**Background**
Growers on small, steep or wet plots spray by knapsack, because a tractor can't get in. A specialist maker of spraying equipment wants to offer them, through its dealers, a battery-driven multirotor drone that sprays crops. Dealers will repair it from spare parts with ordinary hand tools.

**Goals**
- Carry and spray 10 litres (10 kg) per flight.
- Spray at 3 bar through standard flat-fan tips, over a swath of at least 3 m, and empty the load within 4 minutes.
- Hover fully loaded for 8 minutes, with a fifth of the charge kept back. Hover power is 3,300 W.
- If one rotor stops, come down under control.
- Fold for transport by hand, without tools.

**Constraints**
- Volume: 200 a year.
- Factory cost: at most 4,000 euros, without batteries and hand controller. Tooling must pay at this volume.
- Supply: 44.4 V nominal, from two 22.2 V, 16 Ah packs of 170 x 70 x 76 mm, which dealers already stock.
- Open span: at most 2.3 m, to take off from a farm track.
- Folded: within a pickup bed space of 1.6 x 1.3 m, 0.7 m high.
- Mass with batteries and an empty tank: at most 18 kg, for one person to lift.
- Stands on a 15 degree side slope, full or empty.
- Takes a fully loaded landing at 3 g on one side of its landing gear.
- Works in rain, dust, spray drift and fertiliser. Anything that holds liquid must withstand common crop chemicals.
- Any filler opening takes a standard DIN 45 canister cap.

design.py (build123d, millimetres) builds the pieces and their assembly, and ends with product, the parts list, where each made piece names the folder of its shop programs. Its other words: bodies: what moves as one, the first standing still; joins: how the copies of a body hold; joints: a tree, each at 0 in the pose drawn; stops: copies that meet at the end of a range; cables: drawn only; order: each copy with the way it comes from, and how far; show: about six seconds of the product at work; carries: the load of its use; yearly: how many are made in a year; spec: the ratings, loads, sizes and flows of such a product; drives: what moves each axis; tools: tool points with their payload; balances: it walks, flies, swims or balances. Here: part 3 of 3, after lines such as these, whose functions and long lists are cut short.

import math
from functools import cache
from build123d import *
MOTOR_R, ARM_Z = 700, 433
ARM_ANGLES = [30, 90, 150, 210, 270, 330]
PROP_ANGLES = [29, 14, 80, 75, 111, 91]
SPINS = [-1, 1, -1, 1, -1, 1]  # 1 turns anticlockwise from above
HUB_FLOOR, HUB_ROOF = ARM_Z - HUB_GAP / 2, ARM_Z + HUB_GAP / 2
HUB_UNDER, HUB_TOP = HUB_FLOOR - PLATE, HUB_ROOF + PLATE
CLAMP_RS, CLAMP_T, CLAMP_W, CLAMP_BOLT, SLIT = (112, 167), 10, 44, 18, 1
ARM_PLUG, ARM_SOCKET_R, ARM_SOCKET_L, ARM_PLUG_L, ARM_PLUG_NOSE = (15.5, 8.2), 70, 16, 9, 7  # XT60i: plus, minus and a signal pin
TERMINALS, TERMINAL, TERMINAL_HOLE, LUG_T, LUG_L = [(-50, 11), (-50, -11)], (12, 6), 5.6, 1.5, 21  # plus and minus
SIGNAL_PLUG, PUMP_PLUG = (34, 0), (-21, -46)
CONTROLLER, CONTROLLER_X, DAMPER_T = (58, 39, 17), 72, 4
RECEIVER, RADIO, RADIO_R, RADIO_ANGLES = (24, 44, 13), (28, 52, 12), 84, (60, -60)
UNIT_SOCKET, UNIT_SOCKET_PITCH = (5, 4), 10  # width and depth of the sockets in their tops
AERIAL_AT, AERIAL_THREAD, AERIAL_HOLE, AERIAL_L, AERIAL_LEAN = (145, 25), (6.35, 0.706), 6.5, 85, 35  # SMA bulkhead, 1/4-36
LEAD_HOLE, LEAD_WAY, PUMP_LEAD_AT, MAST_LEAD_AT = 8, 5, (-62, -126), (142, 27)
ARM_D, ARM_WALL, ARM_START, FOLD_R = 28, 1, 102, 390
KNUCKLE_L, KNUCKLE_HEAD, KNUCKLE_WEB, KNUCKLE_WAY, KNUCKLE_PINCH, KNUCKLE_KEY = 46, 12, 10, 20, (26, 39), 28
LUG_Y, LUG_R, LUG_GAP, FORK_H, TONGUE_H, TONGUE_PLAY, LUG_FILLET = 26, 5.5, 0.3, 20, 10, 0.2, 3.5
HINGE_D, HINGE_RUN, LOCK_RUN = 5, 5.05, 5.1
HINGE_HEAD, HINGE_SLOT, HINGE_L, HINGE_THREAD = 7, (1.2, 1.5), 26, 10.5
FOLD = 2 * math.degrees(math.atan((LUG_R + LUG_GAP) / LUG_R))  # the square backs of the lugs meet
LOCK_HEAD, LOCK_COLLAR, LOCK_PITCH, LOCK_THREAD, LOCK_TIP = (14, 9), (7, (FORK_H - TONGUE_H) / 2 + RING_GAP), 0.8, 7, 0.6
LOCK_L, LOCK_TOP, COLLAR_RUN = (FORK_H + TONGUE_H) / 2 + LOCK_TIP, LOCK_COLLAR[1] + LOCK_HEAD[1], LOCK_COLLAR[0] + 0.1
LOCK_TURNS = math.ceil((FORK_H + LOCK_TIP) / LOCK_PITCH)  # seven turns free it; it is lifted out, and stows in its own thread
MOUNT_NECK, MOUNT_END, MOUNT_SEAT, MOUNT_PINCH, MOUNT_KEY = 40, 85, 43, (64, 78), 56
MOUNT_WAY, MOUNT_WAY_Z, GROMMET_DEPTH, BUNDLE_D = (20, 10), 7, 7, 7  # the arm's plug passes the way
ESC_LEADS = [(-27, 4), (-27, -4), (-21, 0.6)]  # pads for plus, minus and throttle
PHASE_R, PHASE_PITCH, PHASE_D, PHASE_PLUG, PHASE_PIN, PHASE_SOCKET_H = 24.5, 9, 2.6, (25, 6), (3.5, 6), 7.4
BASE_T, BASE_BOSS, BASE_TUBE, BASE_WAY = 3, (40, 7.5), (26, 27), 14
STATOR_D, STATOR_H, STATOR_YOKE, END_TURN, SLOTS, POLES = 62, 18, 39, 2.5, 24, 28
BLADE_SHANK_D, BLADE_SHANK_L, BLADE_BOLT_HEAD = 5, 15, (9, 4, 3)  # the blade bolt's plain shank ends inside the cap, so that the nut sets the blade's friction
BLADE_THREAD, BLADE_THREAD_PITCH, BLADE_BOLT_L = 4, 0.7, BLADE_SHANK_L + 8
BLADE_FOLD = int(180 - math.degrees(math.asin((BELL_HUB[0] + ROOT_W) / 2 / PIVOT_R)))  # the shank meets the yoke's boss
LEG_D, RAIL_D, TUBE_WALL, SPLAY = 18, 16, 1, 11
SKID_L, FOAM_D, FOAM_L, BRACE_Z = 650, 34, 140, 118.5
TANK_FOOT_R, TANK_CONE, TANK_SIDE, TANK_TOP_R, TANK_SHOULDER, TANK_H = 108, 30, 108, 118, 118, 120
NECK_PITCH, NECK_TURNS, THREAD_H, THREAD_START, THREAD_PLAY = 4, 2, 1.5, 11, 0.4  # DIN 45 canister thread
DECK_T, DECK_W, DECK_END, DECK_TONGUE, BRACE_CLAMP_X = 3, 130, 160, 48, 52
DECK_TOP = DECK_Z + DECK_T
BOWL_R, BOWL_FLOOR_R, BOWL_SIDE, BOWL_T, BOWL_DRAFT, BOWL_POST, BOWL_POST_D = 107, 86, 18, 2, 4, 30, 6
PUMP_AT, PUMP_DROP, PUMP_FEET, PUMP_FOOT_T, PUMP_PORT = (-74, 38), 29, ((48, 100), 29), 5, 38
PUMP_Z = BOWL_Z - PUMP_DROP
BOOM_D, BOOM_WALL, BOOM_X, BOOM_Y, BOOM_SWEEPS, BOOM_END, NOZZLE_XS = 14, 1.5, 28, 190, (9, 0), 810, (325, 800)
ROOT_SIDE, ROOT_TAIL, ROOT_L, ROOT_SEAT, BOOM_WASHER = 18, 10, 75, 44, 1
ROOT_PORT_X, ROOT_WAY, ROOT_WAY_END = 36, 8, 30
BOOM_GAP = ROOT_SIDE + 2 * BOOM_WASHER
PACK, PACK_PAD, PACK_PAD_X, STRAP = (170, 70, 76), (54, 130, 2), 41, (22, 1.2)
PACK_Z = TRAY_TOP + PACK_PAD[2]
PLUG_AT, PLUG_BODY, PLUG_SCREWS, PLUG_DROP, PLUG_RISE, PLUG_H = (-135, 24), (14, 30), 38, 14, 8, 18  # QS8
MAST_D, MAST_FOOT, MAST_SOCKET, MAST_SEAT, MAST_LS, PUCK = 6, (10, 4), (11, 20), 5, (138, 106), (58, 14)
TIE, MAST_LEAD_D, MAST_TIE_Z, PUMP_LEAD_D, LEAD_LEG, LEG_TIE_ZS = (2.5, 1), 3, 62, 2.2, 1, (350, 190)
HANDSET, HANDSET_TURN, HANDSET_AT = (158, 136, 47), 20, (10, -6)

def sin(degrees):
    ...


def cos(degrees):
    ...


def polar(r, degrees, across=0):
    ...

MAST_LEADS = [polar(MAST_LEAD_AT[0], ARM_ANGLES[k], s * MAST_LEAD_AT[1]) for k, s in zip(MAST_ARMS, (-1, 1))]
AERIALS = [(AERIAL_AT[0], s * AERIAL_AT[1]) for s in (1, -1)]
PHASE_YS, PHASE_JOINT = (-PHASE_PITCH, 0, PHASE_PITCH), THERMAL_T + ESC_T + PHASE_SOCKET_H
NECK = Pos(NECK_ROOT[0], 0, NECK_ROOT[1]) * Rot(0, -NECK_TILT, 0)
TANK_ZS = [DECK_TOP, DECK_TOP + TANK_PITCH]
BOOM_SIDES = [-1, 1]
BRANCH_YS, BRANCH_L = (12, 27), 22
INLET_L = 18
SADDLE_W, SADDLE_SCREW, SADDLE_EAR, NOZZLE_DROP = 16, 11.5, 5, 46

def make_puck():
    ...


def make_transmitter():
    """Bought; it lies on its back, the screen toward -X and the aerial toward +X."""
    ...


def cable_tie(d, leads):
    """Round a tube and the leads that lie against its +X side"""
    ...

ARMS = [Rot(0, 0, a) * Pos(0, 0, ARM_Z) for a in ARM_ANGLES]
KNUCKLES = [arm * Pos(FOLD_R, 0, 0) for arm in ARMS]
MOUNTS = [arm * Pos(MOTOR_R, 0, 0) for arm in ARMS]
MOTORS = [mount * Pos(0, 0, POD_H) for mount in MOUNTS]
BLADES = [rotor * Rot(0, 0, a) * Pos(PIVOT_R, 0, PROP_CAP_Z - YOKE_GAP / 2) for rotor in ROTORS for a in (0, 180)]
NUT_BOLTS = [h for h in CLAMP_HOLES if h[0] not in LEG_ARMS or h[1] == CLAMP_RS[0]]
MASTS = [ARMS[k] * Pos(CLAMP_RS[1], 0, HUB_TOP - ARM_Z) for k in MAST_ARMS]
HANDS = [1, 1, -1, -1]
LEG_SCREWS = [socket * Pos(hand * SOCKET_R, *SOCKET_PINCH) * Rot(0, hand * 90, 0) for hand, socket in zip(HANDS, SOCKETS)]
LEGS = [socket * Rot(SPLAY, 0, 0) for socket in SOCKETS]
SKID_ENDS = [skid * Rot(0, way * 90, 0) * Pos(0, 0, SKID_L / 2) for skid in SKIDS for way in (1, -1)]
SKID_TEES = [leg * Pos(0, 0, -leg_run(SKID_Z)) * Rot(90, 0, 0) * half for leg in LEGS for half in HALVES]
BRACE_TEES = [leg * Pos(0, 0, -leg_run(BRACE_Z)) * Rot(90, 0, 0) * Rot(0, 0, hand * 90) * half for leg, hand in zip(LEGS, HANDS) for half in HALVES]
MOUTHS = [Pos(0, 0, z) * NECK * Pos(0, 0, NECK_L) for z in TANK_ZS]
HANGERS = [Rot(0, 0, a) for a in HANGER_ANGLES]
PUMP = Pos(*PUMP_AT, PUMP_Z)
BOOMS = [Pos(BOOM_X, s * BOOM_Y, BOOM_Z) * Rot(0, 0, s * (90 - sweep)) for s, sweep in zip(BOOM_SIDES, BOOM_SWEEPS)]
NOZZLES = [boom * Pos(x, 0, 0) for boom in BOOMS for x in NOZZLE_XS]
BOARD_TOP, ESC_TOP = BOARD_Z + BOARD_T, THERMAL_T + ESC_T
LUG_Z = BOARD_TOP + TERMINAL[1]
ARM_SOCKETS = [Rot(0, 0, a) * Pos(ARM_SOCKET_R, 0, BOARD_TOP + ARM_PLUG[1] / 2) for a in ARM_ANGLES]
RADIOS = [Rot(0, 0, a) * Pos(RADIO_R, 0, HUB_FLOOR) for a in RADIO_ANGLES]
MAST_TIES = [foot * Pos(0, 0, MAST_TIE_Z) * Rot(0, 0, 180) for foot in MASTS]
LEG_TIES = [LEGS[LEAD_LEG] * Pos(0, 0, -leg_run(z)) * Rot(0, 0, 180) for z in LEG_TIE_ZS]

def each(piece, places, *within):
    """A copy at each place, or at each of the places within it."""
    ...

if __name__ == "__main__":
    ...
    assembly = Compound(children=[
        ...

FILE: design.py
        *each(make_puck(), [foot * Pos(0, 0, MAST_SEAT + length) for foot, length in zip(MASTS, MAST_LS)]),  # Satellite puck
        *each(cable_tie(MAST_D, MAST_LEAD_D), MAST_TIES),  # Mast tie
        *each(cable_tie(LEG_D, 2 * PUMP_LEAD_D), LEG_TIES),  # Leg tie
        Pos(*HANDSET_AT, PACK_Z + PACK[2]) * Rot(0, 0, HANDSET_TURN) * make_transmitter(),  # Transmitter-1
    ])


# ---- The product

def spot(place, *point):
    return list((place * Pos(*point)).position)


def way(place, *direction):
    return list(((place * Pos(*direction)).position - place.position).normalized())


def of(piece, k, count=1):
    """The names of the k-th set of so many copies."""
    return [f"{piece}-{k * count + n + 1}" for n in range(count)]


def one(piece, k=0):
    return f"{piece}-{k + 1}"


def put(copies, direction=None, travel=30):
    step = {"put": [copies] if isinstance(copies, str) else copies}
    return step | {"from": list(direction), "travel": travel} if direction else step


def made(name, material, finish, **more):
    return name, {"folder": name.lower().replace(" ", "_"), "material": material, "finish": finish, **more}


def bought(name, what, finish=None, **more):
    return name, {"bought": what, **({"finish": finish} if finish else {}), **more}


def thread(male, d, pitch, start, end):
    return {"male": male, "d": d, "pitch": pitch, "from": list(start), "to": list(end)}


def blade_name(n):
    return one("Blade CW" if SPINS[n // 2] < 0 else "Blade CCW", n // 4 * 2 + n % 2)


def parked(k):
    """That propeller turned square to its arm."""
    return {f"rotor {k + 1}": SPINS[k] * (ARM_ANGLES[k] + 90 - PROP_ANGLES[k]) % 180}


def blades_stowed(k):
    """Both blades of that parked propeller, swung in along the arm."""
    sense = round(sin(PROP_ANGLES[k] - ARM_ANGLES[k] + SPINS[k] * parked(k)[f"rotor {k + 1}"]))
    return {f"blade {k + 1}a": 90 * sense, f"blade {k + 1}b": -90 * sense}


def socket_name(n):
    return one("Leg socket A" if HANDS[n] > 0 else "Leg socket B", n % 2)


ALLOY, HARD_ALLOY, SHEET_ALLOY, NYLON = "aluminium 6061-T6", "aluminium 7075-T6", "aluminium 5052-H32", "PA6-GF30"
LAMINATE, TUBING = "phenolic laminate", HARD_ALLOY
BLACK, ANODISED, YELLOW = "black plastic", "#1b1c1e aluminium", "#f0d214 plastic"
MOTOR_KIT, PUMP_UNIT = "frameless outer-rotor motor 6218, 120 rpm/V, 44.4 V 1600 W", "diaphragm pump with DC motor 12 V 60 W and pressure switch, 3.5 L/min at 3.5 bar"
NOZZLE_UNIT = "wet-boom nozzle body 14 mm with diaphragm check valve and seal"
RISE, SINK = (0, 0, 1), (0, 0, -1)
SIX, TWELVE, FOUR, TWO = range(6), range(12), range(4), range(2)

pieces = dict([
    *[made(n, ALLOY, ANODISED) for n in ("Lower plate", "Upper plate", "Battery tray")],
    made("Hub wall", LAMINATE, BLACK),
    *[made(n, TUBING, ANODISED) for n in ("Inner tube", "Outer tube", "Leg", "Skid", "Brace", "Tall mast", "Short mast")],
    made("Boom tube", ALLOY, ANODISED),  # this grade bears the liquid
    *[made(n, ALLOY, ANODISED) for n in ("Arm clamp", "Knuckle tongue", "Motor mount", "Motor base", "Motor bell", "Propeller yoke", "Leg socket A", "Leg socket B",
                                         "Brace clamp", "Boom root", "Boom plug", "Mast foot")],
    made("Knuckle fork", ALLOY, ANODISED, threads=[thread(False, HINGE_D, LOCK_PITCH, (0, LUG_Y, -TONGUE_H / 2), (0, LUG_Y, -FORK_H / 2))]),
    made("Lock screw", "stainless steel 303", "stainless steel", threads=[thread(True, HINGE_D, LOCK_PITCH, (0, 0, LOCK_THREAD - LOCK_L), (0, 0, -LOCK_L))]),
    made("Hinge pin", "stainless steel 303", "stainless steel", threads=[thread(True, HINGE_D, LOCK_PITCH, (0, 0, HINGE_THREAD - HINGE_L), (0, 0, -HINGE_L))]),
    made("Motor shaft", "stainless steel 420", "stainless steel"),
    *[made(n, "brass C360", "brass") for n in ("Shaft spacer", "Bearing sleeve", "Blade bush")],
    *[made(n, SHEET_ALLOY, ANODISED) for n in ("Mount cover", "Hanger", "Tank jaw")],
    *[made(n, HARD_ALLOY, ANODISED) for n in ("Propeller cap", "Deck", "Boom plate")],
    *[made(n, NYLON, "#d4d7da plastic") for n in ("Blade CW", "Blade CCW")],
    *[made(n, NYLON, BLACK) for n in ("Skid tee", "Brace tee")],
    *[made(n, "HDPE", "#e9e7e1 plastic") for n in ("Tank", "Tank stud")],
    made("Cap gasket", "rubber FKM", "black rubber"),
    made("Link pipe", "acetal (POM)", "white plastic"),
    made("Stack ring", "foam", "white foam"),
    made("Bowl", "ASA", BLACK),
    made("Skid sleeve", "foam", "#24282a foam"),
    made("Controller pad", "foam", "grey foam"),
    *[made(n, "foam", "black foam") for n in ("Battery pad", "Hatch gasket")],
    made("Thermal pad", "silicone", "blue rubber"),  # filled with ceramic to conduct heat
    made("Lead seal", "silicone", "black rubber"),
    *[made(n, "FR4", "green") for n in ("Distribution board", "Speed controller")],
    *[bought(n, what, "stainless steel", material="stainless steel 304") for what, names in {  # A2
        "ISO4762 M3x10": ["Pinch screw"], "ISO4762 M3x20": ["Leg screw"], "ISO4762 M3x45": ["Hub bolt"], "ISO4762 M3x50": ["Mast bolt"],
        "ISO7380 M2.5x6": ["Plug screw"], "ISO7380 M2.5x8": ["Cover screw", "Controller screw"], "ISO7380 M3x6": ["Jaw screw"],
        "ISO7380 M3x8": ["Socket screw", "Hanger screw", "Bowl screw", "Tray screw", "Key screw"], "ISO7380 M3x10": ["Loop screw"],
        "ISO7380 M3x12": ["Nozzle screw", "Board screw"], "ISO7380 M3x25": ["Propeller screw"],
        "ISO7380 M3x30": ["Deck bolt"], "ISO7380 M4x8": ["Post screw"], "ISO7380 M4x10": ["Motor screw"], "ISO7380 M4x14": ["Pump screw"],
        "ISO7380 M5x6": ["Terminal screw"], "ISO7380 M5x8": ["Shaft screw"], "ISO7380 M5x40": ["Boom bolt"],
        "ISO10642 M3x10": ["Deck screw"], "TAPPING 2.9x13": ["Tee screw"], "ISO10511 M2.5": ["Controller nut"], "ISO10511 M3": ["Hub nut", "Deck nut", "Loop nut"],
        "ISO10511 M4": ["Pump nut", "Blade nut"], "ISO7040 M5": ["Boom nut", "Hinge nut"], "CLINCH M3": ["Hanger nut", "Jaw nut", "Plate nut"], "ISO7089 M5": ["Shaft washer"],
        "ISO2338 3x8": ["Arm pin"], "ISO2338 3x24": ["Leg pin"], "ISO2338 4x30": ["Lock bar"]}.items() for n in names],
    bought("Blade bolt", "socket shoulder screw 5 x 15 with M4 thread, class 12.9, zinc-flake coated", "zinc steel", material="alloy steel 42CrMo4", grams=4.8,
           threads=[thread(True, BLADE_THREAD, BLADE_THREAD_PITCH, (0, 0, -BLADE_SHANK_L), (0, 0, -BLADE_BOLT_L))]),
    bought("Blade washer", "large nylon washer 5.3 x 15 x 1", BLACK, material="PA6", grams=0.2),
    bought("Hinge spring", "disc springs DIN 2093 10 x 5.2 x 0.5, two nested pairs, 2.5 free, 650 N", "stainless steel", material="stainless spring steel 301", grams=0.9),
    bought("Boom spring", "disc springs 15 x 5.2 x 0.7, two nested sets of three, 5.9 free, 2 kN", "stainless steel", material="stainless spring steel 301", grams=5),
    bought("Wave spring", "bearing preload wave spring for a 16 mm seat, 1.6 free, 25 N", "stainless steel", material="stainless spring steel 301", grams=0.1),
    bought("Lock ring", "ORING 6.5x1.5"),
    *[bought(n, "BEARING 688") for n in ("Bearing outer ring", "Bearing inner ring")],  # shielded
    bought("Stator", MOTOR_KIT, "copper", material="steel", grams=225),
    bought("Magnet ring", MOTOR_KIT, "steel", material="steel", grams=118),
    bought("Board spacer", "nylon spacer 7 x 3.2 x 5", "white plastic", material="PA6", grams=0.2),
    bought("Arm socket", "XT60i board socket 60 A with signal pin", "#c9b24a plastic", material="PA6", grams=4),
    bought("Arm plug", "XT60i plug 60 A with signal pin", "#c9b24a plastic", material="PA6", grams=4),
    bought("Phase socket", "three-pole board socket 50 A for 3.5 mm bullets", BLACK, material="PA6", grams=3),
    bought("Phase plug", "three-pole plug 50 A with 3.5 mm bullets", BLACK, material="PA6", grams=4),

    bought("Supply terminal", "solder-in screw terminal M5, 250 A", "tin", material="brass", grams=5, threads=[thread(False, 5, 0.8, (0, 0, TERMINAL[1]), (0, 0, 0))]),
    bought("Cable lug", "crimp ring lug 10 mm2, M5", "tin", material="copper", grams=4),
    bought("Aerial", "whip aerial on a sealed SMA bulkhead socket", BLACK, material="TPE", grams=10, threads=[thread(True, *AERIAL_THREAD, (0, 0, 0), (0, 0, 7))]),
    bought("Aerial nut", "SMA bulkhead nut 1/4-36", "brass", material="brass", grams=0.4, threads=[thread(False, *AERIAL_THREAD, (0, 0, 0), (0, 0, 2))]),
    bought("Wall seal", "self-adhesive sponge strip 3 x 2", "black foam", material="foam", grams=0.2),
    bought("Footman loop", "footman loop for 22 mm webbing", "blackened steel", material="stainless steel", grams=3),
    bought("Bowl post", "round aluminium spacer M3 x 30, tapped through", ANODISED, material="aluminium", grams=1.8, threads=[thread(False, 3, 0.5, (0, 0, 0), (0, 0, BOWL_POST))]),
    bought("Boom post", "round stainless spacer M4 x 20, tapped through", "blackened steel", material="stainless steel", grams=6,
           threads=[thread(False, 4, 0.7, (0, 0, 0), (0, 0, BOOM_GAP))]),
    bought("Boom washer", "large nylon washer 5.3 x 18 x 1", BLACK, material="PA6", grams=0.3),
    *[bought(n, "cable tie 2.5 mm", BLACK, material="PA6", grams=0.2, flexible=True) for n in ("Mast tie", "Leg tie")],
    bought("Plate grommet", "split grommet for an 8 mm hole", "black rubber", material="rubber EPDM", grams=0.3),
    bought("Flight controller", "flight controller 5 V 3 W with gyros, accelerometers and barometer", "dark grey plastic", material="ABS", grams=46),
    bought("Receiver", "radio control receiver 2.4 GHz 5 V 0.3 W", BLACK, material="ABS", grams=12),
    bought("Telemetry radio", "telemetry radio 5 V 0.5 W", BLACK, material="ABS", grams=20),
    bought("Satellite puck", "GNSS receiver with compass 5 V 0.4 W", "#3a3d40 plastic", material="ABS", grams=37),
    bought("Transmitter", "hand-held radio control transmitter 2.4 GHz", "#7787a5 plastic", material="ABS", grams=600),
    bought("Battery", "lithium polymer battery pack 6S 22.2 V 16 Ah with protection and thermistor", "#4f6b5a plastic", material="PVC", grams=1900),
    bought("Battery strap", "hook-and-loop battery strap 22 mm", "black fabric", material="fabric", grams=14, flexible=True),
    bought("Battery socket", "QS8 panel socket with flange seal, 110 A, 300 A peak", "#c9b24a plastic", material="PA6", grams=18,
           threads=[thread(False, 2.5, 0.45, (0, s * PLUG_SCREWS / 2, 0), (0, s * PLUG_SCREWS / 2, -4)) for s in (1, -1)]),
    bought("Battery plug", "QS8-S anti-spark plug, 110 A, 300 A peak", "#c9b24a plastic", material="PA6", grams=18),
    bought("Skid plug", "rubber end plug for 16 x 1 tube", "black rubber", material="rubber EPDM", grams=2),
    bought("Filler cap", "canister cap DIN 45", YELLOW, material="PP", grams=12),
    bought("Cable grip", "split strain-relief bush for a 20 mm hole", "black rubber", material="rubber EPDM", grams=2),
    bought("Cable grommet", "split oval grommet for a 20 x 10 slot", "black rubber", material="rubber EPDM", grams=1),
    bought("Cable guide", "split nylon cable bush for a 20 mm hole", BLACK, material="PA6", grams=2),
    bought("Check valve", "check valve cartridge 13 mm with FKM seal, opens at 25 mbar", "white plastic", material="acetal (POM)", grams=2),
    bought("Tank grommet", "top-hat grommet for 16 mm pipe", "black rubber", material="rubber FKM", grams=3),
    bought("Breather", "tank breather valve with barbed 16 mm spigot", BLACK, material="PP", grams=4),
    bought("Strainer", "outlet strainer 50 mesh with shut-off valve, drain cap, barbed 16 mm spigot and push-in port for 12 mm hose", "grey plastic", material="PP", grams=30),
    bought("Pump", PUMP_UNIT, "#44484a plastic", material="PP-GF30", grams=380, threads=[thread(False, 10, 1, (0, PUMP_PORT - 12, 0), (0, PUMP_PORT - 22, 0))]),
    bought("Pump rotor", PUMP_UNIT, "copper", material="steel", grams=150),
    bought("Pump branch", "push-in branch elbow M10 x 1 with sealing ring, to two 8 mm hoses", BLACK, material="acetal (POM)", grams=12,
           threads=[thread(True, 10, 1, (0, 0, 0), (0, -8, 0))]),
    bought("Boom inlet", "push-in fitting M6 with sealing ring, to 8 mm hose", BLACK, material="stainless steel", grams=10, threads=[thread(True, 6, 1, (0, 0, 0), (0, 0, 5))]),
    bought("Nozzle body", NOZZLE_UNIT, BLACK, material="acetal (POM)", grams=24,
           threads=[thread(False, 3, 0.5, (0, s * SADDLE_SCREW, -0.4), (0, s * SADDLE_SCREW, -8)) for s in (1, -1)]),
    bought("Nozzle strap", "saddle strap of the nozzle body, 14 mm", BLACK, material="acetal (POM)", grams=2),
    bought("Nozzle cap", "quarter-turn nozzle cap with 110-02 flat-fan tip", "#e6b93c plastic", material="acetal (POM)", grams=6),
])

bodies = {"frame": ["Lower plate-1"], "pump rotor": ["Pump rotor-1"]}
joins, joints, stops, drives, stub_steps, arm_steps, blade_steps = [], [], [], [], [], [], []
for k in SIX:
    n, inward = k + 1, way(ARMS[k], -1, 0, 0)
    inner, outer, fork, tongue, mount, base, stator, bell, ring, shaft, lock, pin = (one(p, k) for p in (
        "Inner tube", "Outer tube", "Knuckle fork", "Knuckle tongue", "Motor mount", "Motor base", "Stator", "Motor bell", "Magnet ring", "Motor shaft",
        "Lock screw", "Hinge pin"))
    pinch_screws, key_screws, clamps, dowels = of("Pinch screw", k, 6), of("Key screw", k, 3), of("Arm clamp", k, 2), of("Arm pin", k, 2)
    outer_rings, inner_rings, aside = of("Bearing outer ring", k, 2), of("Bearing inner ring", k, 2), way(ARMS[k], 0, 1, 0)
    plug, socket, board = one("Phase plug", k), one("Phase socket", k), one("Speed controller", k)
    bodies[f"lock {n}"] = [lock, one("Lock ring", k), one("Lock bar", k)]
    bodies[f"arm {n}"] = [tongue, outer, mount, base, stator, plug, socket, board, *pinch_screws[2:], *key_screws[1:], *outer_rings,
                          *[one(p, k) for p in ("Mount cover", "Thermal pad", "Cable grommet", "Cable guide", "Lead seal", "Wave spring")],
                          *of("Cover screw", k, 4), *of("Controller screw", k, 2), *of("Controller nut", k, 2), *of("Motor screw", k, 4)]
    bodies[f"rotor {n}"] = [bell, ring, shaft, *inner_rings, *[one(p, k) for p in ("Shaft spacer", "Bearing sleeve", "Shaft washer", "Shaft screw", "Propeller yoke", "Propeller cap")],
                            *of("Propeller screw", k, 4), *of("Blade washer", k, 4), *of("Blade bolt", k, 2), *of("Blade nut", k, 2)]
    joins += [[clamps[0], inner, "clamp"], [clamps[1], inner, "clamp"], [fork, inner, "clamp"], [tongue, outer, "clamp"], [mount, outer, "clamp"],
              *[[p, c, "press"] for p, c in zip(dowels, clamps)], [stator, base, "glue"], [ring, bell, "glue"], [shaft, bell, "press"],
              [one("Lock ring", k), lock, "press"], [one("Lock bar", k), lock, "press"], [one("Lead seal", k), mount, "press"], [outer_rings[0], base, "press"],
              [one("Cable grip", k), fork, "press"], [one("Cable guide", k), tongue, "press"], [one("Cable grommet", k), mount, "press"],
              [plug, base, "glue"], [socket, board, "solder"], [one("Arm socket", k), "Distribution board-1", "solder"],
              [one("Hub wall", k), "Lower plate-1", "glue"], [one("Wall seal", k), "Upper plate-1", "glue"],
              [plug, socket, "press"], [one("Arm plug", k), one("Arm socket", k), "press"]]  # sprung contacts, parted by hand
    # Threadlocker, which parts with a key; all other screws in metal that have no lock nut get it too
    joins += [[one("Shaft screw", k), shaft, "glue"], *[[s, base, "glue"] for s in of("Motor screw", k, 4)], *[[s, bell, "glue"] for s in of("Propeller screw", k, 4)],
              *[[s, part, "glue"] for s, part in zip(pinch_screws + key_screws, (fork, fork, tongue, tongue, mount, mount, fork, tongue, mount))]]
    joints += [
        {"name": f"lock {n}", "type": "screw", "on": "frame", "moves": f"lock {n}", "at": spot(KNUCKLES[k], 0, LUG_Y, 0), "axis": RISE,
         "pitch": LOCK_PITCH, "range": [0, 360 * LOCK_TURNS], "comes_out": True},
        {"name": f"fold {n}", "type": "hinge", "on": "frame", "moves": f"arm {n}", "at": spot(KNUCKLES[k], 0, -LUG_Y, 0), "axis": SINK,
         "range": [0, FOLD], "after": {f"lock {n}": 360 * LOCK_TURNS, **parked(k), **parked((k - 1) % 6)}, "holds_by": [pin, tongue]},
        {"name": f"rotor {n}", "type": "hinge", "on": f"arm {n}", "moves": f"rotor {n}", "at": spot(MOTORS[k], 0, 0, 0), "axis": (0, 0, SPINS[k])}]
    stops += [{"joint": f"fold {n}", "at": end, "between": [tongue, fork]} for end in (0, FOLD)]
    drives.append({"joint": f"rotor {n}", "by": [stator, ring], "rated": 1.55, "peak": 2.7, "speed": 4600 * 6})
    stub_steps += [{"group": f"stub {n}", "steps": [put(inner), put(clamps[1], inward, 80), put(clamps[0], inward), put(dowels, SINK)]}, put(f"@stub {n}", RISE, 50)]
    arm_steps += [
        {"group": f"bell {n}", "steps": [put(bell), put(ring, SINK), put(shaft, RISE, 45), put(one("Shaft spacer", k), SINK),
                                        put([outer_rings[1], inner_rings[1]], SINK), put(one("Bearing sleeve", k), SINK)]},
        {"group": f"board {n}", "steps": [put(board), put(socket, RISE)]},
        {"group": f"controller {n}", "steps": [put(one("Mount cover", k)), put(one("Thermal pad", k), RISE), put(f"@board {n}", RISE),
                                              put(of("Controller screw", k, 2), SINK), put(of("Controller nut", k, 2), RISE)]},
        {"group": f"lock {n}", "steps": [put(lock), put(one("Lock bar", k), inward), put(one("Lock ring", k), SINK)]},
        {"group": f"arm {n}", "steps": [
            put(base), put([outer_rings[0], inner_rings[0]], SINK), put(stator, RISE), put(plug, SINK), put(one("Wave spring", k), RISE), put(f"@bell {n}", RISE, 40),
            put(one("Shaft washer", k), SINK), put(one("Shaft screw", k), SINK), put(mount, SINK, 40), put(of("Motor screw", k, 4), SINK), put(one("Lead seal", k), SINK),
            put(f"@controller {n}", SINK), put(of("Cover screw", k, 4), SINK), put(one("Cable grommet", k), inward, 60), put(outer, inward, 50),
            {"group": f"tongue {n}", "steps": [put(tongue), put(one("Cable guide", k), way(ARMS[k], 1, 0, 0), 50)]}, put(f"@tongue {n}", inward, 50),
            put(key_screws[1:], aside), put(pinch_screws[2:], RISE), put(fork, inward), put(pin, RISE), put(one("Hinge spring", k), SINK), put(one("Hinge nut", k), SINK),
            put(f"@lock {n}", RISE), put(one("Cable grip", k), inward, 50)]},
        put(f"@arm {n}", way(ARMS[k], 1, 0, 0), 50), put(key_screws[0], aside), put(pinch_screws[:2], RISE), put(one("Arm plug", k), way(ARMS[k], 1, 0, 0), 10)]
    washers = of("Blade washer", k, 4)
    blade_steps += [
        *[{"group": f"blade {n}{side}", "steps": [put(one("Blade bush", b)), put(blade_name(b), RISE)]} for b, side in ((2 * k, "a"), (2 * k + 1, "b"))],
        {"group": f"propeller {n}", "steps": [put(one("Propeller yoke", k)), put(of("Blade bolt", k, 2), SINK), put(washers[::2], RISE), put(f"@blade {n}a", RISE),
                                             put(f"@blade {n}b", RISE), put(washers[1::2], RISE), put(one("Propeller cap", k), RISE), put(of("Blade nut", k, 2), RISE)]},
        put(f"@propeller {n}", RISE), put(of("Propeller screw", k, 4), RISE)]
for b in TWELVE:
    name = f"blade {b // 2 + 1}{'ab'[b % 2]}"
    bodies[name] = [blade_name(b), one("Blade bush", b)]
    joins.append([*bodies[name], "overmould"])
    joints.append({"name": name, "type": "hinge", "on": f"rotor {b // 2 + 1}", "moves": name, "at": spot(BLADES[b], 0, 0, 0), "axis": RISE,
                   "range": [-BLADE_FOLD, BLADE_FOLD], "holds_by": [of("Blade washer", b, 2)[1], blade_name(b)]})
    stops += [{"joint": name, "at": end, "between": [blade_name(b), one("Propeller yoke", b // 2)]} for end in (-BLADE_FOLD, BLADE_FOLD)]

boom_steps, cap_steps = [], []
for k, name in enumerate(("right boom", "left boom")):
    root, pipe, outward, ends = one("Boom root", k), one("Boom tube", k), way(BOOMS[k], 1, 0, 0), [s * 90 - BOOM_SWEEPS[k] for s in (-1, 1)]
    bodies[name] = [root, pipe, one("Boom plug", k), one("Boom inlet", k), *of("Nozzle screw", k, 4), *[c for p in ("body", "strap", "cap") for c in of(f"Nozzle {p}", k, 2)]]
    joins += [[pipe, root, "glue"], [one("Boom plug", k), pipe, "glue"], *[[c, pipe, "clamp"] for c in of("Nozzle body", k, 2) + of("Nozzle strap", k, 2)],
              *[[c, b, "press"] for c, b in zip(of("Nozzle cap", k, 2), of("Nozzle body", k, 2))]]  # a quarter-turn bayonet on a gasket
    joints.append({"name": name, "type": "hinge", "on": "frame", "moves": name, "at": spot(BOOMS[k], 0, 0, 0), "axis": (0, 0, -BOOM_SIDES[k]),
                   "range": ends, "holds_by": [of("Boom washer", k, 2)[1], root]})
    stops += [{"joint": name, "at": end, "between": [root, post]} for end, post in zip(ends[::-1], of("Boom post", k, 2))]
    boom_steps += [
        {"group": name, "steps": [put(root), put(pipe, outward, 40), put(one("Boom plug", k), outward), put(one("Boom inlet", k), SINK), put(of("Nozzle body", k, 2), SINK),
                                  put(of("Nozzle strap", k, 2), RISE), put(of("Nozzle screw", k, 4), RISE), put(of("Nozzle cap", k, 2), SINK)]},
        put(of("Boom washer", k, 2)[0], RISE), put(f"@{name}", RISE, 70), put(of("Boom washer", k, 2)[1], RISE), put(one("Boom plate", k), RISE),
        put([*of("Post screw", 2 + k, 2), one("Boom bolt", k)], RISE, 40), put(one("Boom spring", k), SINK, 15), put(one("Boom nut", k), SINK, 15)]
for k, name in enumerate(("lower cap", "upper cap")):
    bodies[name] = [one("Filler cap", k), one("Cap gasket", k)]
    joins += [[*bodies[name], "press"], *[[g, one("Tank", k), "press"] for g in of("Tank grommet", k, 2)]]  # a grommet's lip also snaps behind the wall
    joints.append({"name": name, "type": "screw", "on": "frame", "moves": name, "at": spot(MOUTHS[k], 0, 0, 0), "axis": way(NECK, 0, 0, 1),
                   "pitch": NECK_PITCH, "range": [0, 360 * 4], "comes_out": True})
    cap_steps += [{"group": name, "steps": [put(bodies[name][0]), put(bodies[name][1], way(NECK, 0, 0, -1))]},
                  put(f"@{name}", way(NECK, 0, 0, 1), 20) | {"lead": NECK_PITCH, "at": spot(MOUTHS[k], 0, 0, 0)}]
joints.append({"name": "pump", "type": "hinge", "on": "frame", "moves": "pump rotor", "at": spot(PUMP, 0, 0, 0), "axis": (1, 0, 0)})
drives.append({"joint": "pump", "by": ["Pump-1", "Pump rotor-1"], "rated": 0.12, "peak": 0.18, "speed": 3000 * 6})

tee_steps = {"Skid tee": [], "Brace tee": []}
for first, (tee, places, rail) in enumerate((("Skid tee", SKID_TEES, "Skid"), ("Brace tee", BRACE_TEES, "Brace"))):
    for n, place in enumerate(places):
        joins += [[one(tee, n), one("Leg", n // 2), "clamp"], [one(tee, n), one(rail, n // 2 % 2), "clamp"]]
        tee_steps[tee].append(put(one(tee, n), way(place, 0, 0, 1), 15))
        if n % 2:
            tee_steps[tee] += [put(of("Tee screw", 8 * first + m, 2), way(places[m], 0, 0, 1), 15) for m in (n - 1, n)]
for n in FOUR:
    joins += [[socket_name(n), one("Leg", n), "clamp"], [one("Skid sleeve", n), one("Skid", n // 2), "press"], [one("Skid plug", n), one("Skid", n // 2), "press"],
              [one("Brace clamp", n), one("Brace", n % 2), "clamp"], [one("Leg pin", n), socket_name(n), "press"],
              *[[nut, one("Hanger", n), "press"] for nut in of("Hanger nut", n, 2)], *[[nut, one("Tank jaw", n), "press"] for nut in of("Jaw nut", n, 2)]]
for k, rod in enumerate(("Tall mast-1", "Short mast-1")):
    joins += [[rod, one("Mast foot", k), "glue"], [one("Satellite puck", k), rod, "glue"], [one("Mast tie", k), rod, "tie"], [one("Leg tie", k), one("Leg", LEAD_LEG), "tie"],
              [one("Battery plug", k), one("Battery socket", k), "press"],  # sprung contacts, parted by hand
              [one("Supply terminal", k), "Distribution board-1", "solder"], [one("Battery pad", k), "Battery tray-1", "glue"],
              ["Battery strap-1", one("Battery", k), "tie"], ["Battery strap-1", one("Footman loop", k), "tie"],  # a hook-and-loop closure
              ["Transmitter-1", one("Battery", k), "rests"]]
joins += [["Hatch gasket-1", "Battery tray-1", "glue"], ["Controller pad-1", "Lower plate-1", "glue"], ["Flight controller-1", "Controller pad-1", "glue"],
          ["Receiver-1", "Lower plate-1", "glue"], ["Telemetry radio-1", "Lower plate-1", "glue"]]  # double-sided tape, which peels off
STUDS_ON = [of("Tank stud", k, 4) + of("Tank stud", k + 2, 4) for k in TWO]
IN_FLOOR, IN_ROOF = [*of("Plate nut", 0, 4), "Plate grommet-1"], [*of("Plate nut", 0, 10)[4:], "Plate grommet-2", "Plate grommet-3"]
joins += [["Strainer-1", "Tank grommet-1", "press"], ["Link pipe-1", "Tank grommet-2", "press"], ["Link pipe-1", "Tank grommet-3", "press"], ["Breather-1", "Tank grommet-4", "press"],
          ["Check valve-1", "Link pipe-1", "press"], *[[stud, one("Tank", k), "weld"] for k in TWO for stud in STUDS_ON[k]],
          *[["Stack ring-1", stud, "press"] for stud in STUDS_ON[1][4:]],
          *[[c, "Lower plate-1", "press"] for c in IN_FLOOR], *[[c, "Upper plate-1", "press"] for c in IN_ROOF]]

order = [
    put("Lower plate-1"), put(IN_FLOOR, SINK), put([socket_name(n) for n in FOUR], SINK), put(of("Socket screw", 0, 8), RISE),
    *[{"group": f"hanger {n + 1}", "steps": [
        put(one("Hanger", n)), put(of("Hanger nut", n, 2), SINK, 10),
        {"group": f"jaw {n + 1}", "steps": [put(one("Tank jaw", n)), put(of("Jaw nut", n, 2), way(HANGERS[n], -1, 0, 0), 10)]},
        put(f"@jaw {n + 1}", way(HANGERS[n], -1, 0, 0), 50), put(of("Jaw screw", n, 2), way(HANGERS[n], 1, 0, 0))]} for n in FOUR],
    {"group": "link", "steps": [put("Link pipe-1"), put("Check valve-1", RISE)]},
    {"group": "upper tank", "steps": [put("Tank-2"), put([*STUDS_ON[1][:4], "Tank grommet-4"], RISE), put([*STUDS_ON[1][4:], "Tank grommet-3"], SINK), put("Breather-1", RISE),
                                      put("@link", SINK), put("Stack ring-1", SINK)]},
    put("@hanger 1", SINK), put(of("Hanger screw", 0, 2), RISE), put("@upper tank", way(HANGERS[0], -1, 0, 0), 40),
    *[step for n in (2, 1, 3) for step in (put(f"@hanger {n + 1}", way(HANGERS[n], 1, 0, 0), 50), put(of("Hanger screw", n, 2), RISE))],
    put(of("Aerial", 0, 2), SINK, 8), put(of("Aerial nut", 0, 2), RISE),
    {"group": "distribution", "steps": [put("Distribution board-1"), put(of("Arm socket", 0, 6) + of("Supply terminal", 0, 2), RISE)]},
    put(of("Board spacer", 0, 4), RISE), put("@distribution", RISE), put(of("Board screw", 0, 4), RISE),
    put(["Controller pad-1", "Receiver-1", "Telemetry radio-1"], RISE), put("Flight controller-1", RISE),
    *stub_steps, put(of("Hub wall", 0, 6), RISE, 50),
    {"group": "lid", "steps": [put("Upper plate-1"), put(IN_ROOF + of("Wall seal", 0, 6), SINK), put(of("Battery socket", 0, 2), SINK), put(of("Plug screw", 0, 4), RISE)]},
    put("@lid", RISE), put(of("Mast foot", 0, 2), RISE), put(of("Hub bolt", 0, 20) + of("Mast bolt", 0, 4), RISE, 60),
    *[{"put": [one("Hub nut", n)], "path": [[0, 0, -12], [*polar(110, ARM_ANGLES[k] + math.copysign(15, s)), 0]]} for n, (k, _, s) in enumerate(NUT_BOLTS)],  # in over the tank
    put(of("Cable lug", 0, 2), RISE), put(of("Terminal screw", 0, 2), RISE),
    *[step for n in FOUR for step in (put(one("Leg", n), way(LEGS[n], 0, 0, -1), 40), put([one("Leg pin", n), one("Leg screw", n)], way(LEG_SCREWS[n], 0, 0, 1)))],
    {"group": "lower tank", "steps": [put("Tank-1"), put([*STUDS_ON[0][:4], "Tank grommet-2"], RISE), put([*STUDS_ON[0][4:], "Tank grommet-1"], SINK)]},
    put("@lower tank", SINK, 80),
    {"group": "bowl", "steps": [put("Bowl-1"), put(["Pump-1", "Pump rotor-1"], SINK),
                                put(of("Pump screw", 0, 4), RISE), put(of("Pump nut", 0, 4), SINK), put("Pump branch-1", (0, 1, 0))]},
    *[{"group": f"brace {k + 1}", "steps": [put(one("Brace", k)), put(one("Brace clamp", k), (1, 0, 0), 100), put(one("Brace clamp", k + 2), (-1, 0, 0), 100)]} for k in TWO],
    {"group": "cradle", "steps": [put("Deck-1"), put("@brace 1", SINK), put("@brace 2", SINK), put(of("Deck bolt", 0, 8), RISE, 35), put(of("Deck nut", 0, 8), SINK),
                                  put(of("Bowl post", 0, 4), SINK), put(of("Deck screw", 0, 4), RISE), put(of("Boom post", 0, 4), RISE), put(of("Post screw", 0, 4), SINK)]},
    put("@cradle", SINK, 150), *tee_steps["Brace tee"], put("@bowl", SINK, 50), put(of("Bowl screw", 0, 4), SINK, 70), put("Strainer-1", SINK, 50),
    *[step for k in TWO for step in (
        {"group": f"skid {k + 1}", "steps": [put(one("Skid", k)),
                                             *[put(one(p, n), way(SKID_ENDS[n], 0, 0, 1), FOAM_L + 10) for p in ("Skid sleeve", "Skid plug") for n in (2 * k, 2 * k + 1)]]},
        put(f"@skid {k + 1}", SINK))],
    *tee_steps["Skid tee"], *arm_steps, *boom_steps, *cap_steps,
    put(["Tall mast-1", "Short mast-1"], RISE), put(of("Satellite puck", 0, 2), RISE), {"put": of("Mast tie", 0, 2) + of("Leg tie", 0, 2), "in_place": "tied"},
    {"group": "tray", "steps": [put("Battery tray-1"), put("Hatch gasket-1", SINK), put(of("Footman loop", 0, 2) + of("Battery pad", 0, 2), RISE),
                                put(of("Loop screw", 0, 4), RISE), put(of("Loop nut", 0, 4), SINK)]},
    put("@tray", RISE), put(of("Tray screw", 0, 6), RISE), put("Battery-1", RISE), put("Battery-2", RISE),
    {"put": ["Battery strap-1"], "in_place": "threaded"}, put(of("Battery plug", 0, 2), RISE), *blade_steps, put("Transmitter-1", RISE)]


def route(body, place, *points):
    """Points (x, y, z, then the direction) of a cable, given from that place."""
    return [[body, spot(place, *p[:3]), way(place, *p[3:])] for p in points]


def cable(d, finish, *routes):
    return {"d": d, "finish": finish, "through": [point for points in routes for point in points]}


# Rails
#   44.4 V, 75 A in a loaded hover, 210 A for seconds at full throttle: two 6S 16 Ah packs in series, by 8 AWG leads and QS8 plugs,
#     which are the isolator, to two M5 terminals on the distribution board. No fuse lies in this common path; each branch has its own.
#   44.4 V for each arm: a 40 A 58 V blade fuse and an XT60i socket on the distribution board.
#   12 V, 5 A, fused before and behind its step-down converter on the distribution board, for the pump.
#   5 V, 1 A, fused before its step-down converter on the distribution board, for flight controller, pucks, receiver and radio.
# Each rotor motor (1.4 N m, 3300 rpm and 12 A from the supply in hover): three phases through its plug from the speed controller under it,
#   which measures current and heat, limits the motor to 35 A (2.7 N m, 4600 rpm) and reports back on the throttle wire. It has no brake
#   or encoder, and stops when the throttle pulses stop. Plus, minus (14 AWG) and throttle come in one sheathed spiral cable, which is
#   gripped in the fork and draws itself back through the tongue's bush: 50 mm of slack, of which the fold takes 42.
# Pump motor: transistor switch on the distribution board, pulsed to give 3 bar at the tips, by two leads down the right rear leg.
# Flight controller: one 12-way lead to the distribution board (5 V, six throttles, pump, volts); a lead to each puck, the receiver and the radio.
# Receiver and radio: a coaxial lead each to its aerial under the hub's front.
RED, DARK, WHITE, HOSE, HUB = "red rubber", "black rubber", "white rubber", "#ddd8cc plastic", Location()
FC_SOCKET_Z, FC_ROWS = HUB_FLOOR + DAMPER_T + CONTROLLER[2] - UNIT_SOCKET[1], [CONTROLLER_X + n * 2 * UNIT_SOCKET_PITCH for n in (-1, 0, 1)]
MAIN_D, CORE_D, ARCH_Z = 6.5, 1.2, HUB_ROOF - 4
COIL_START, COIL_R, COIL_PITCH, COIL_ANGLES = 56, 9, 70, range(45, 900, 45)
COIL = [(COIL_START + COIL_PITCH * a / 360, -COIL_R * sin(a), -COIL_R * cos(a), COIL_PITCH / math.tau, -COIL_R * cos(a), COIL_R * sin(a)) for a in COIL_ANGLES]
cables = []
for k in SIX:
    arm, sheath_end = f"arm {k + 1}", GROMMET_DEPTH + 1 - MOUNT_SEAT
    cables.append(cable(BUNDLE_D, DARK, route("frame", ARM_SOCKETS[k], (ARM_PLUG_L, 0, 0, 1, 0, 0)),
                        route("frame", ARMS[k], *[(r, 0, 0, 1, 0, 0) for r in (CLAMP_RS[0] + 5, FOLD_R - 30, FOLD_R - LUG_R)]),
                        route(arm, KNUCKLES[k], (KNUCKLE_WEB, 0, 0, 1, 0, 0), *COIL),
                        route(arm, MOUNTS[k], *[(x, 0, MOUNT_WAY_Z, 1, 0, 0) for x in (-MOUNT_SEAT - 4, sheath_end)])))
    cables += [cable(d, finish, route(arm, MOUNTS[k], (sheath_end, y * 0.4, MOUNT_WAY_Z + z, 3, y * 0.2, -1), (x, y, ESC_TOP, 3, y * 0.2, -2)))
               for d, finish, z, (x, y) in zip((2.8, 2.8, CORE_D), (RED, DARK, WHITE), (-1, -1, 2), ESC_LEADS)]
    cables += [cable(PHASE_D, DARK, route(arm, MOTORS[k], *[(PHASE_R, y, z, *RISE) for z in (BASE_T, BASE_BOSS[1] - END_TURN)])) for y in PHASE_YS]
for k, s in enumerate((1, -1)):
    x, y, top, lead_z = PLUG_AT[0], s * PLUG_AT[1], PACK_Z + PACK[2], HUB_ROOF - PLUG_DROP + 5
    cables += [cable(MAIN_D, RED, route("frame", HUB, (-PACK[0] / 2, s * PACK[1] / 2 + pole * 9, top - 12, -3, -s * 0.5, 1), (x + 27, y + s * 6 + pole * 8, top - 8, -5, -s, 0),
                                        (x, y + pole * 7, top - 35, *SINK), (x, y + pole * 7, HUB_ROOF + PLUG_RISE + PLUG_H, *SINK))) for pole in (1, -1)]
    cables.append(cable(MAIN_D, (RED, DARK)[k], route("frame", HUB, (x + PLUG_BODY[0] / 2, y + s * 4, lead_z, 4, -s, 0),
                                                      (TERMINALS[k][0] - LUG_L, TERMINALS[k][1], LUG_Z + 3.75, 1, 0, 0))))
    lead, beside = MAST_LEADS[k], (MAST_D + MAST_LEAD_D) / 2
    cables.append(cable(MAST_LEAD_D, DARK, route("frame", MASTS[k], (-2 * beside, 0, MAST_SEAT + MAST_LS[k] + 2, *SINK)), route("frame", MAST_TIES[k], (beside, 0, 0, *SINK)),
                        route("frame", HUB, (*lead, HUB_TOP + 4, *SINK), (*lead, HUB_ROOF - 3, *SINK), (lead[0] - 8, s * 30, ARM_Z, -1, -s * 2, 0),
                              (FC_ROWS[2] + 11, s * UNIT_SOCKET_PITCH, ARCH_Z, -1, 0, 0), (FC_ROWS[2], s * UNIT_SOCKET_PITCH, FC_SOCKET_Z, *SINK))))
    length, _, height = (RECEIVER, RADIO)[k]
    cables += [cable(CORE_D, finish, route("frame", beside * RADIOS[k], (0, -s * UNIT_SOCKET_PITCH, height - UNIT_SOCKET[1], *RISE)),
                     route("frame", beside, (FC_ROWS[1] - 4, s * 26, ARCH_Z, 1, -s * 3, 0), (FC_ROWS[1], s * UNIT_SOCKET_PITCH, FC_SOCKET_Z, *SINK)))
               for n, finish in enumerate((DARK, RED, WHITE), -1) for beside in [Pos(n * CORE_D, 0, 0)]]
    cables.append(cable(1.8, "#b9793f plastic", route("frame", RADIOS[k], (length / 2, 0, height / 2, 1, 0, 0)),
                        route("frame", Rot(0, 0, s * ARM_ANGLES[0]), *[(CLAMP_RS[0] + 15, s * side, HUB_FLOOR + 1.3, 0, -s, 0) for side in (14, -10)]),
                        route("frame", HUB, (AERIALS[k][0] - 9, AERIALS[k][1] + s * 5, HUB_FLOOR + 16, 2, -s, 0), (*AERIALS[k], HUB_UNDER + 7, *SINK))))
cables.append(cable(MAIN_D, DARK, route("frame", HUB, *[(x, s * (PLUG_AT[1] - PLUG_BODY[1] / 2), lead_z, 0, -1, 0) for s in (1, -1)])))  # puts the packs in series
for finish, y in (("grey rubber", 0), (DARK, 5.6), (RED, 6.9)):  # a ribbon for the signals, and the two cores of 5 V
    cables.append(cable(CORE_D, finish, route("frame", Pos(0, y, 0), (*SIGNAL_PLUG, BOARD_TOP + 4, *RISE), ((SIGNAL_PLUG[0] + FC_ROWS[0]) / 2, 0, ARCH_Z, 1, 0, 0),
                                         (FC_ROWS[0], 0, FC_SOCKET_Z, *SINK))))
for finish, side in ((RED, -1), (DARK, 1)):
    apart = Pos(0, side * PUMP_LEAD_D / 2, 0)
    cables.append(cable(PUMP_LEAD_D, finish,
                        route("frame", apart, (*PUMP_PLUG, BOARD_TOP + 6, 0, -1, 0), (-50, -104, ARM_Z, -1, -2, 0), (*PUMP_LEAD_AT, HUB_FLOOR + 3, *SINK),
                              (*PUMP_LEAD_AT, HUB_UNDER - 3, *SINK), (-95, -113, 392, -3, 1, -0.6)),
                        *[route("frame", tie * apart, (LEG_D / 2 + PUMP_LEAD_D, 0, 0, *SINK)) for tie in LEG_TIES],
                        route("frame", apart, (-134, -70, 112, 0, 2, -1), (-140, 10, PUMP_Z + 6, 0, 4, -1), (PUMP_AT[0] - 52, PUMP_AT[1], PUMP_Z, 1, 0, 0))))
INLETS = [(ROOT_PORT_X, 0, -ROOT_SIDE / 2 - INLET_L - drop, *RISE) for drop in (6, 0)]
HOSE_LOOP_R, HOSE_LOOP_Y, HOSE_LOOP_Z = 56, DECK_END + 8, DECK_TOP  # a turn round the deck's tongue is the slack for a boom's whole swing
HOSE_LOOPS = [[(BOOM_X + HOSE_LOOP_R * sin(a), s * (HOSE_LOOP_Y + a / 90 - 2), HOSE_LOOP_Z - HOSE_LOOP_R * cos(a), cos(a), 0, sin(a)) for a in range(45, 271, 45)] for s in BOOM_SIDES]
OUTLETS = [(PUMP_AT[0] + BRANCH_L, PUMP_AT[1] + PUMP_PORT - 12 + y, PUMP_Z, 1, 0, 0) for y in BRANCH_YS]
cables += [
    cable(12, HOSE, route("frame", HUB, (0, -26, PUMP_Z, 0, -1, 0), (PUMP_AT[0] / 2, -26 + PUMP_AT[0] / 2, PUMP_Z, -1, 0, 0), (PUMP_AT[0], -26, PUMP_Z, 0, 1, 0),
                          (PUMP_AT[0], PUMP_AT[1] - PUMP_PORT, PUMP_Z, 0, 1, 0))),
    cable(8, HOSE, route("frame", HUB, OUTLETS[0], (30, OUTLETS[0][1], PUMP_Z + 6, 1, 0, 0), (70, 35, 84, 0, -1, 0), (8, -105, 82, -1, -3, 0), *HOSE_LOOPS[0]),
          route("right boom", BOOMS[0], *INLETS)),
    cable(8, HOSE, route("frame", HUB, OUTLETS[1], (-2, 130, PUMP_Z + 6, 1, 2, 0), *HOSE_LOOPS[1]), route("left boom", BOOMS[1], *INLETS))]

ROTOR_RUN = lambda degrees: {f"rotor {k + 1}": degrees for k in SIX}
PARK = {**{name: 3240 + angle for k in SIX for name, angle in parked(k).items()}, **{f"lock {k + 1}": 360 * LOCK_TURNS for k in SIX}}
STOW = {**{name: angle for k in SIX for name, angle in blades_stowed(k).items()}, **{f"fold {k + 1}": 90 for k in SIX},
        "right boom": 90 - BOOM_SWEEPS[0], "left boom": 90 - BOOM_SWEEPS[1]}
FLOWS = [{"of": "water", "bar": 0, "in": spot(MOUTHS[1], 0, 0, -5), "out": [0, -24, PUMP_Z], "bore": 6},
         {"of": "water", "bar": 3, "in": spot(BOOMS[0], ROOT_PORT_X, 0, 2 - ROOT_SIDE / 2 - INLET_L), "out": spot(NOZZLES[1], 0, 0, -NOZZLE_DROP - 18), "bore": 1}]
product = {
    "name": "Six-rotor crop sprayer, 10 litres",
    "yearly": 200,
    "pieces": pieces, "bodies": bodies, "joins": joins, "joints": joints, "stops": stops, "drives": drives, "cables": cables, "order": order,
    "balances": True,
    "tools": [{"on": "Tank-1", "at": [0, 0, TANK_ZS[0] + 0.75 * TANK_H], "payload_kg": 10.14}],
    "carries": [{"on": ["Tank-1"], "newtons": 75}, {"on": ["Tank-2"], "newtons": 75}],  # both brim-full; the rated load is 50 N in each
    "show": [{"move": {"right boom": -BOOM_SWEEPS[0], **ROTOR_RUN(360)}, "seconds": 0.8},
             {"move": {"pump": 7200, **ROTOR_RUN(2880)}, "seconds": 2.8, "steady": True},
             {"move": PARK, "seconds": 1}, {"move": STOW, "seconds": 1.6}],
    "spec": {"grams": 14800,
             "size": [None, None, 610], "volts": 44.4, "watts": 3300, "flows": FLOWS,
             "loads": [{"on": "Motor bell-1", "newtons": 85, "way": RISE},  # a rotor's full thrust
                       {"in": "Boom tube-1", "bar": 3}]},  # only the pump's outlet, the hoses and the booms are under pressure
}
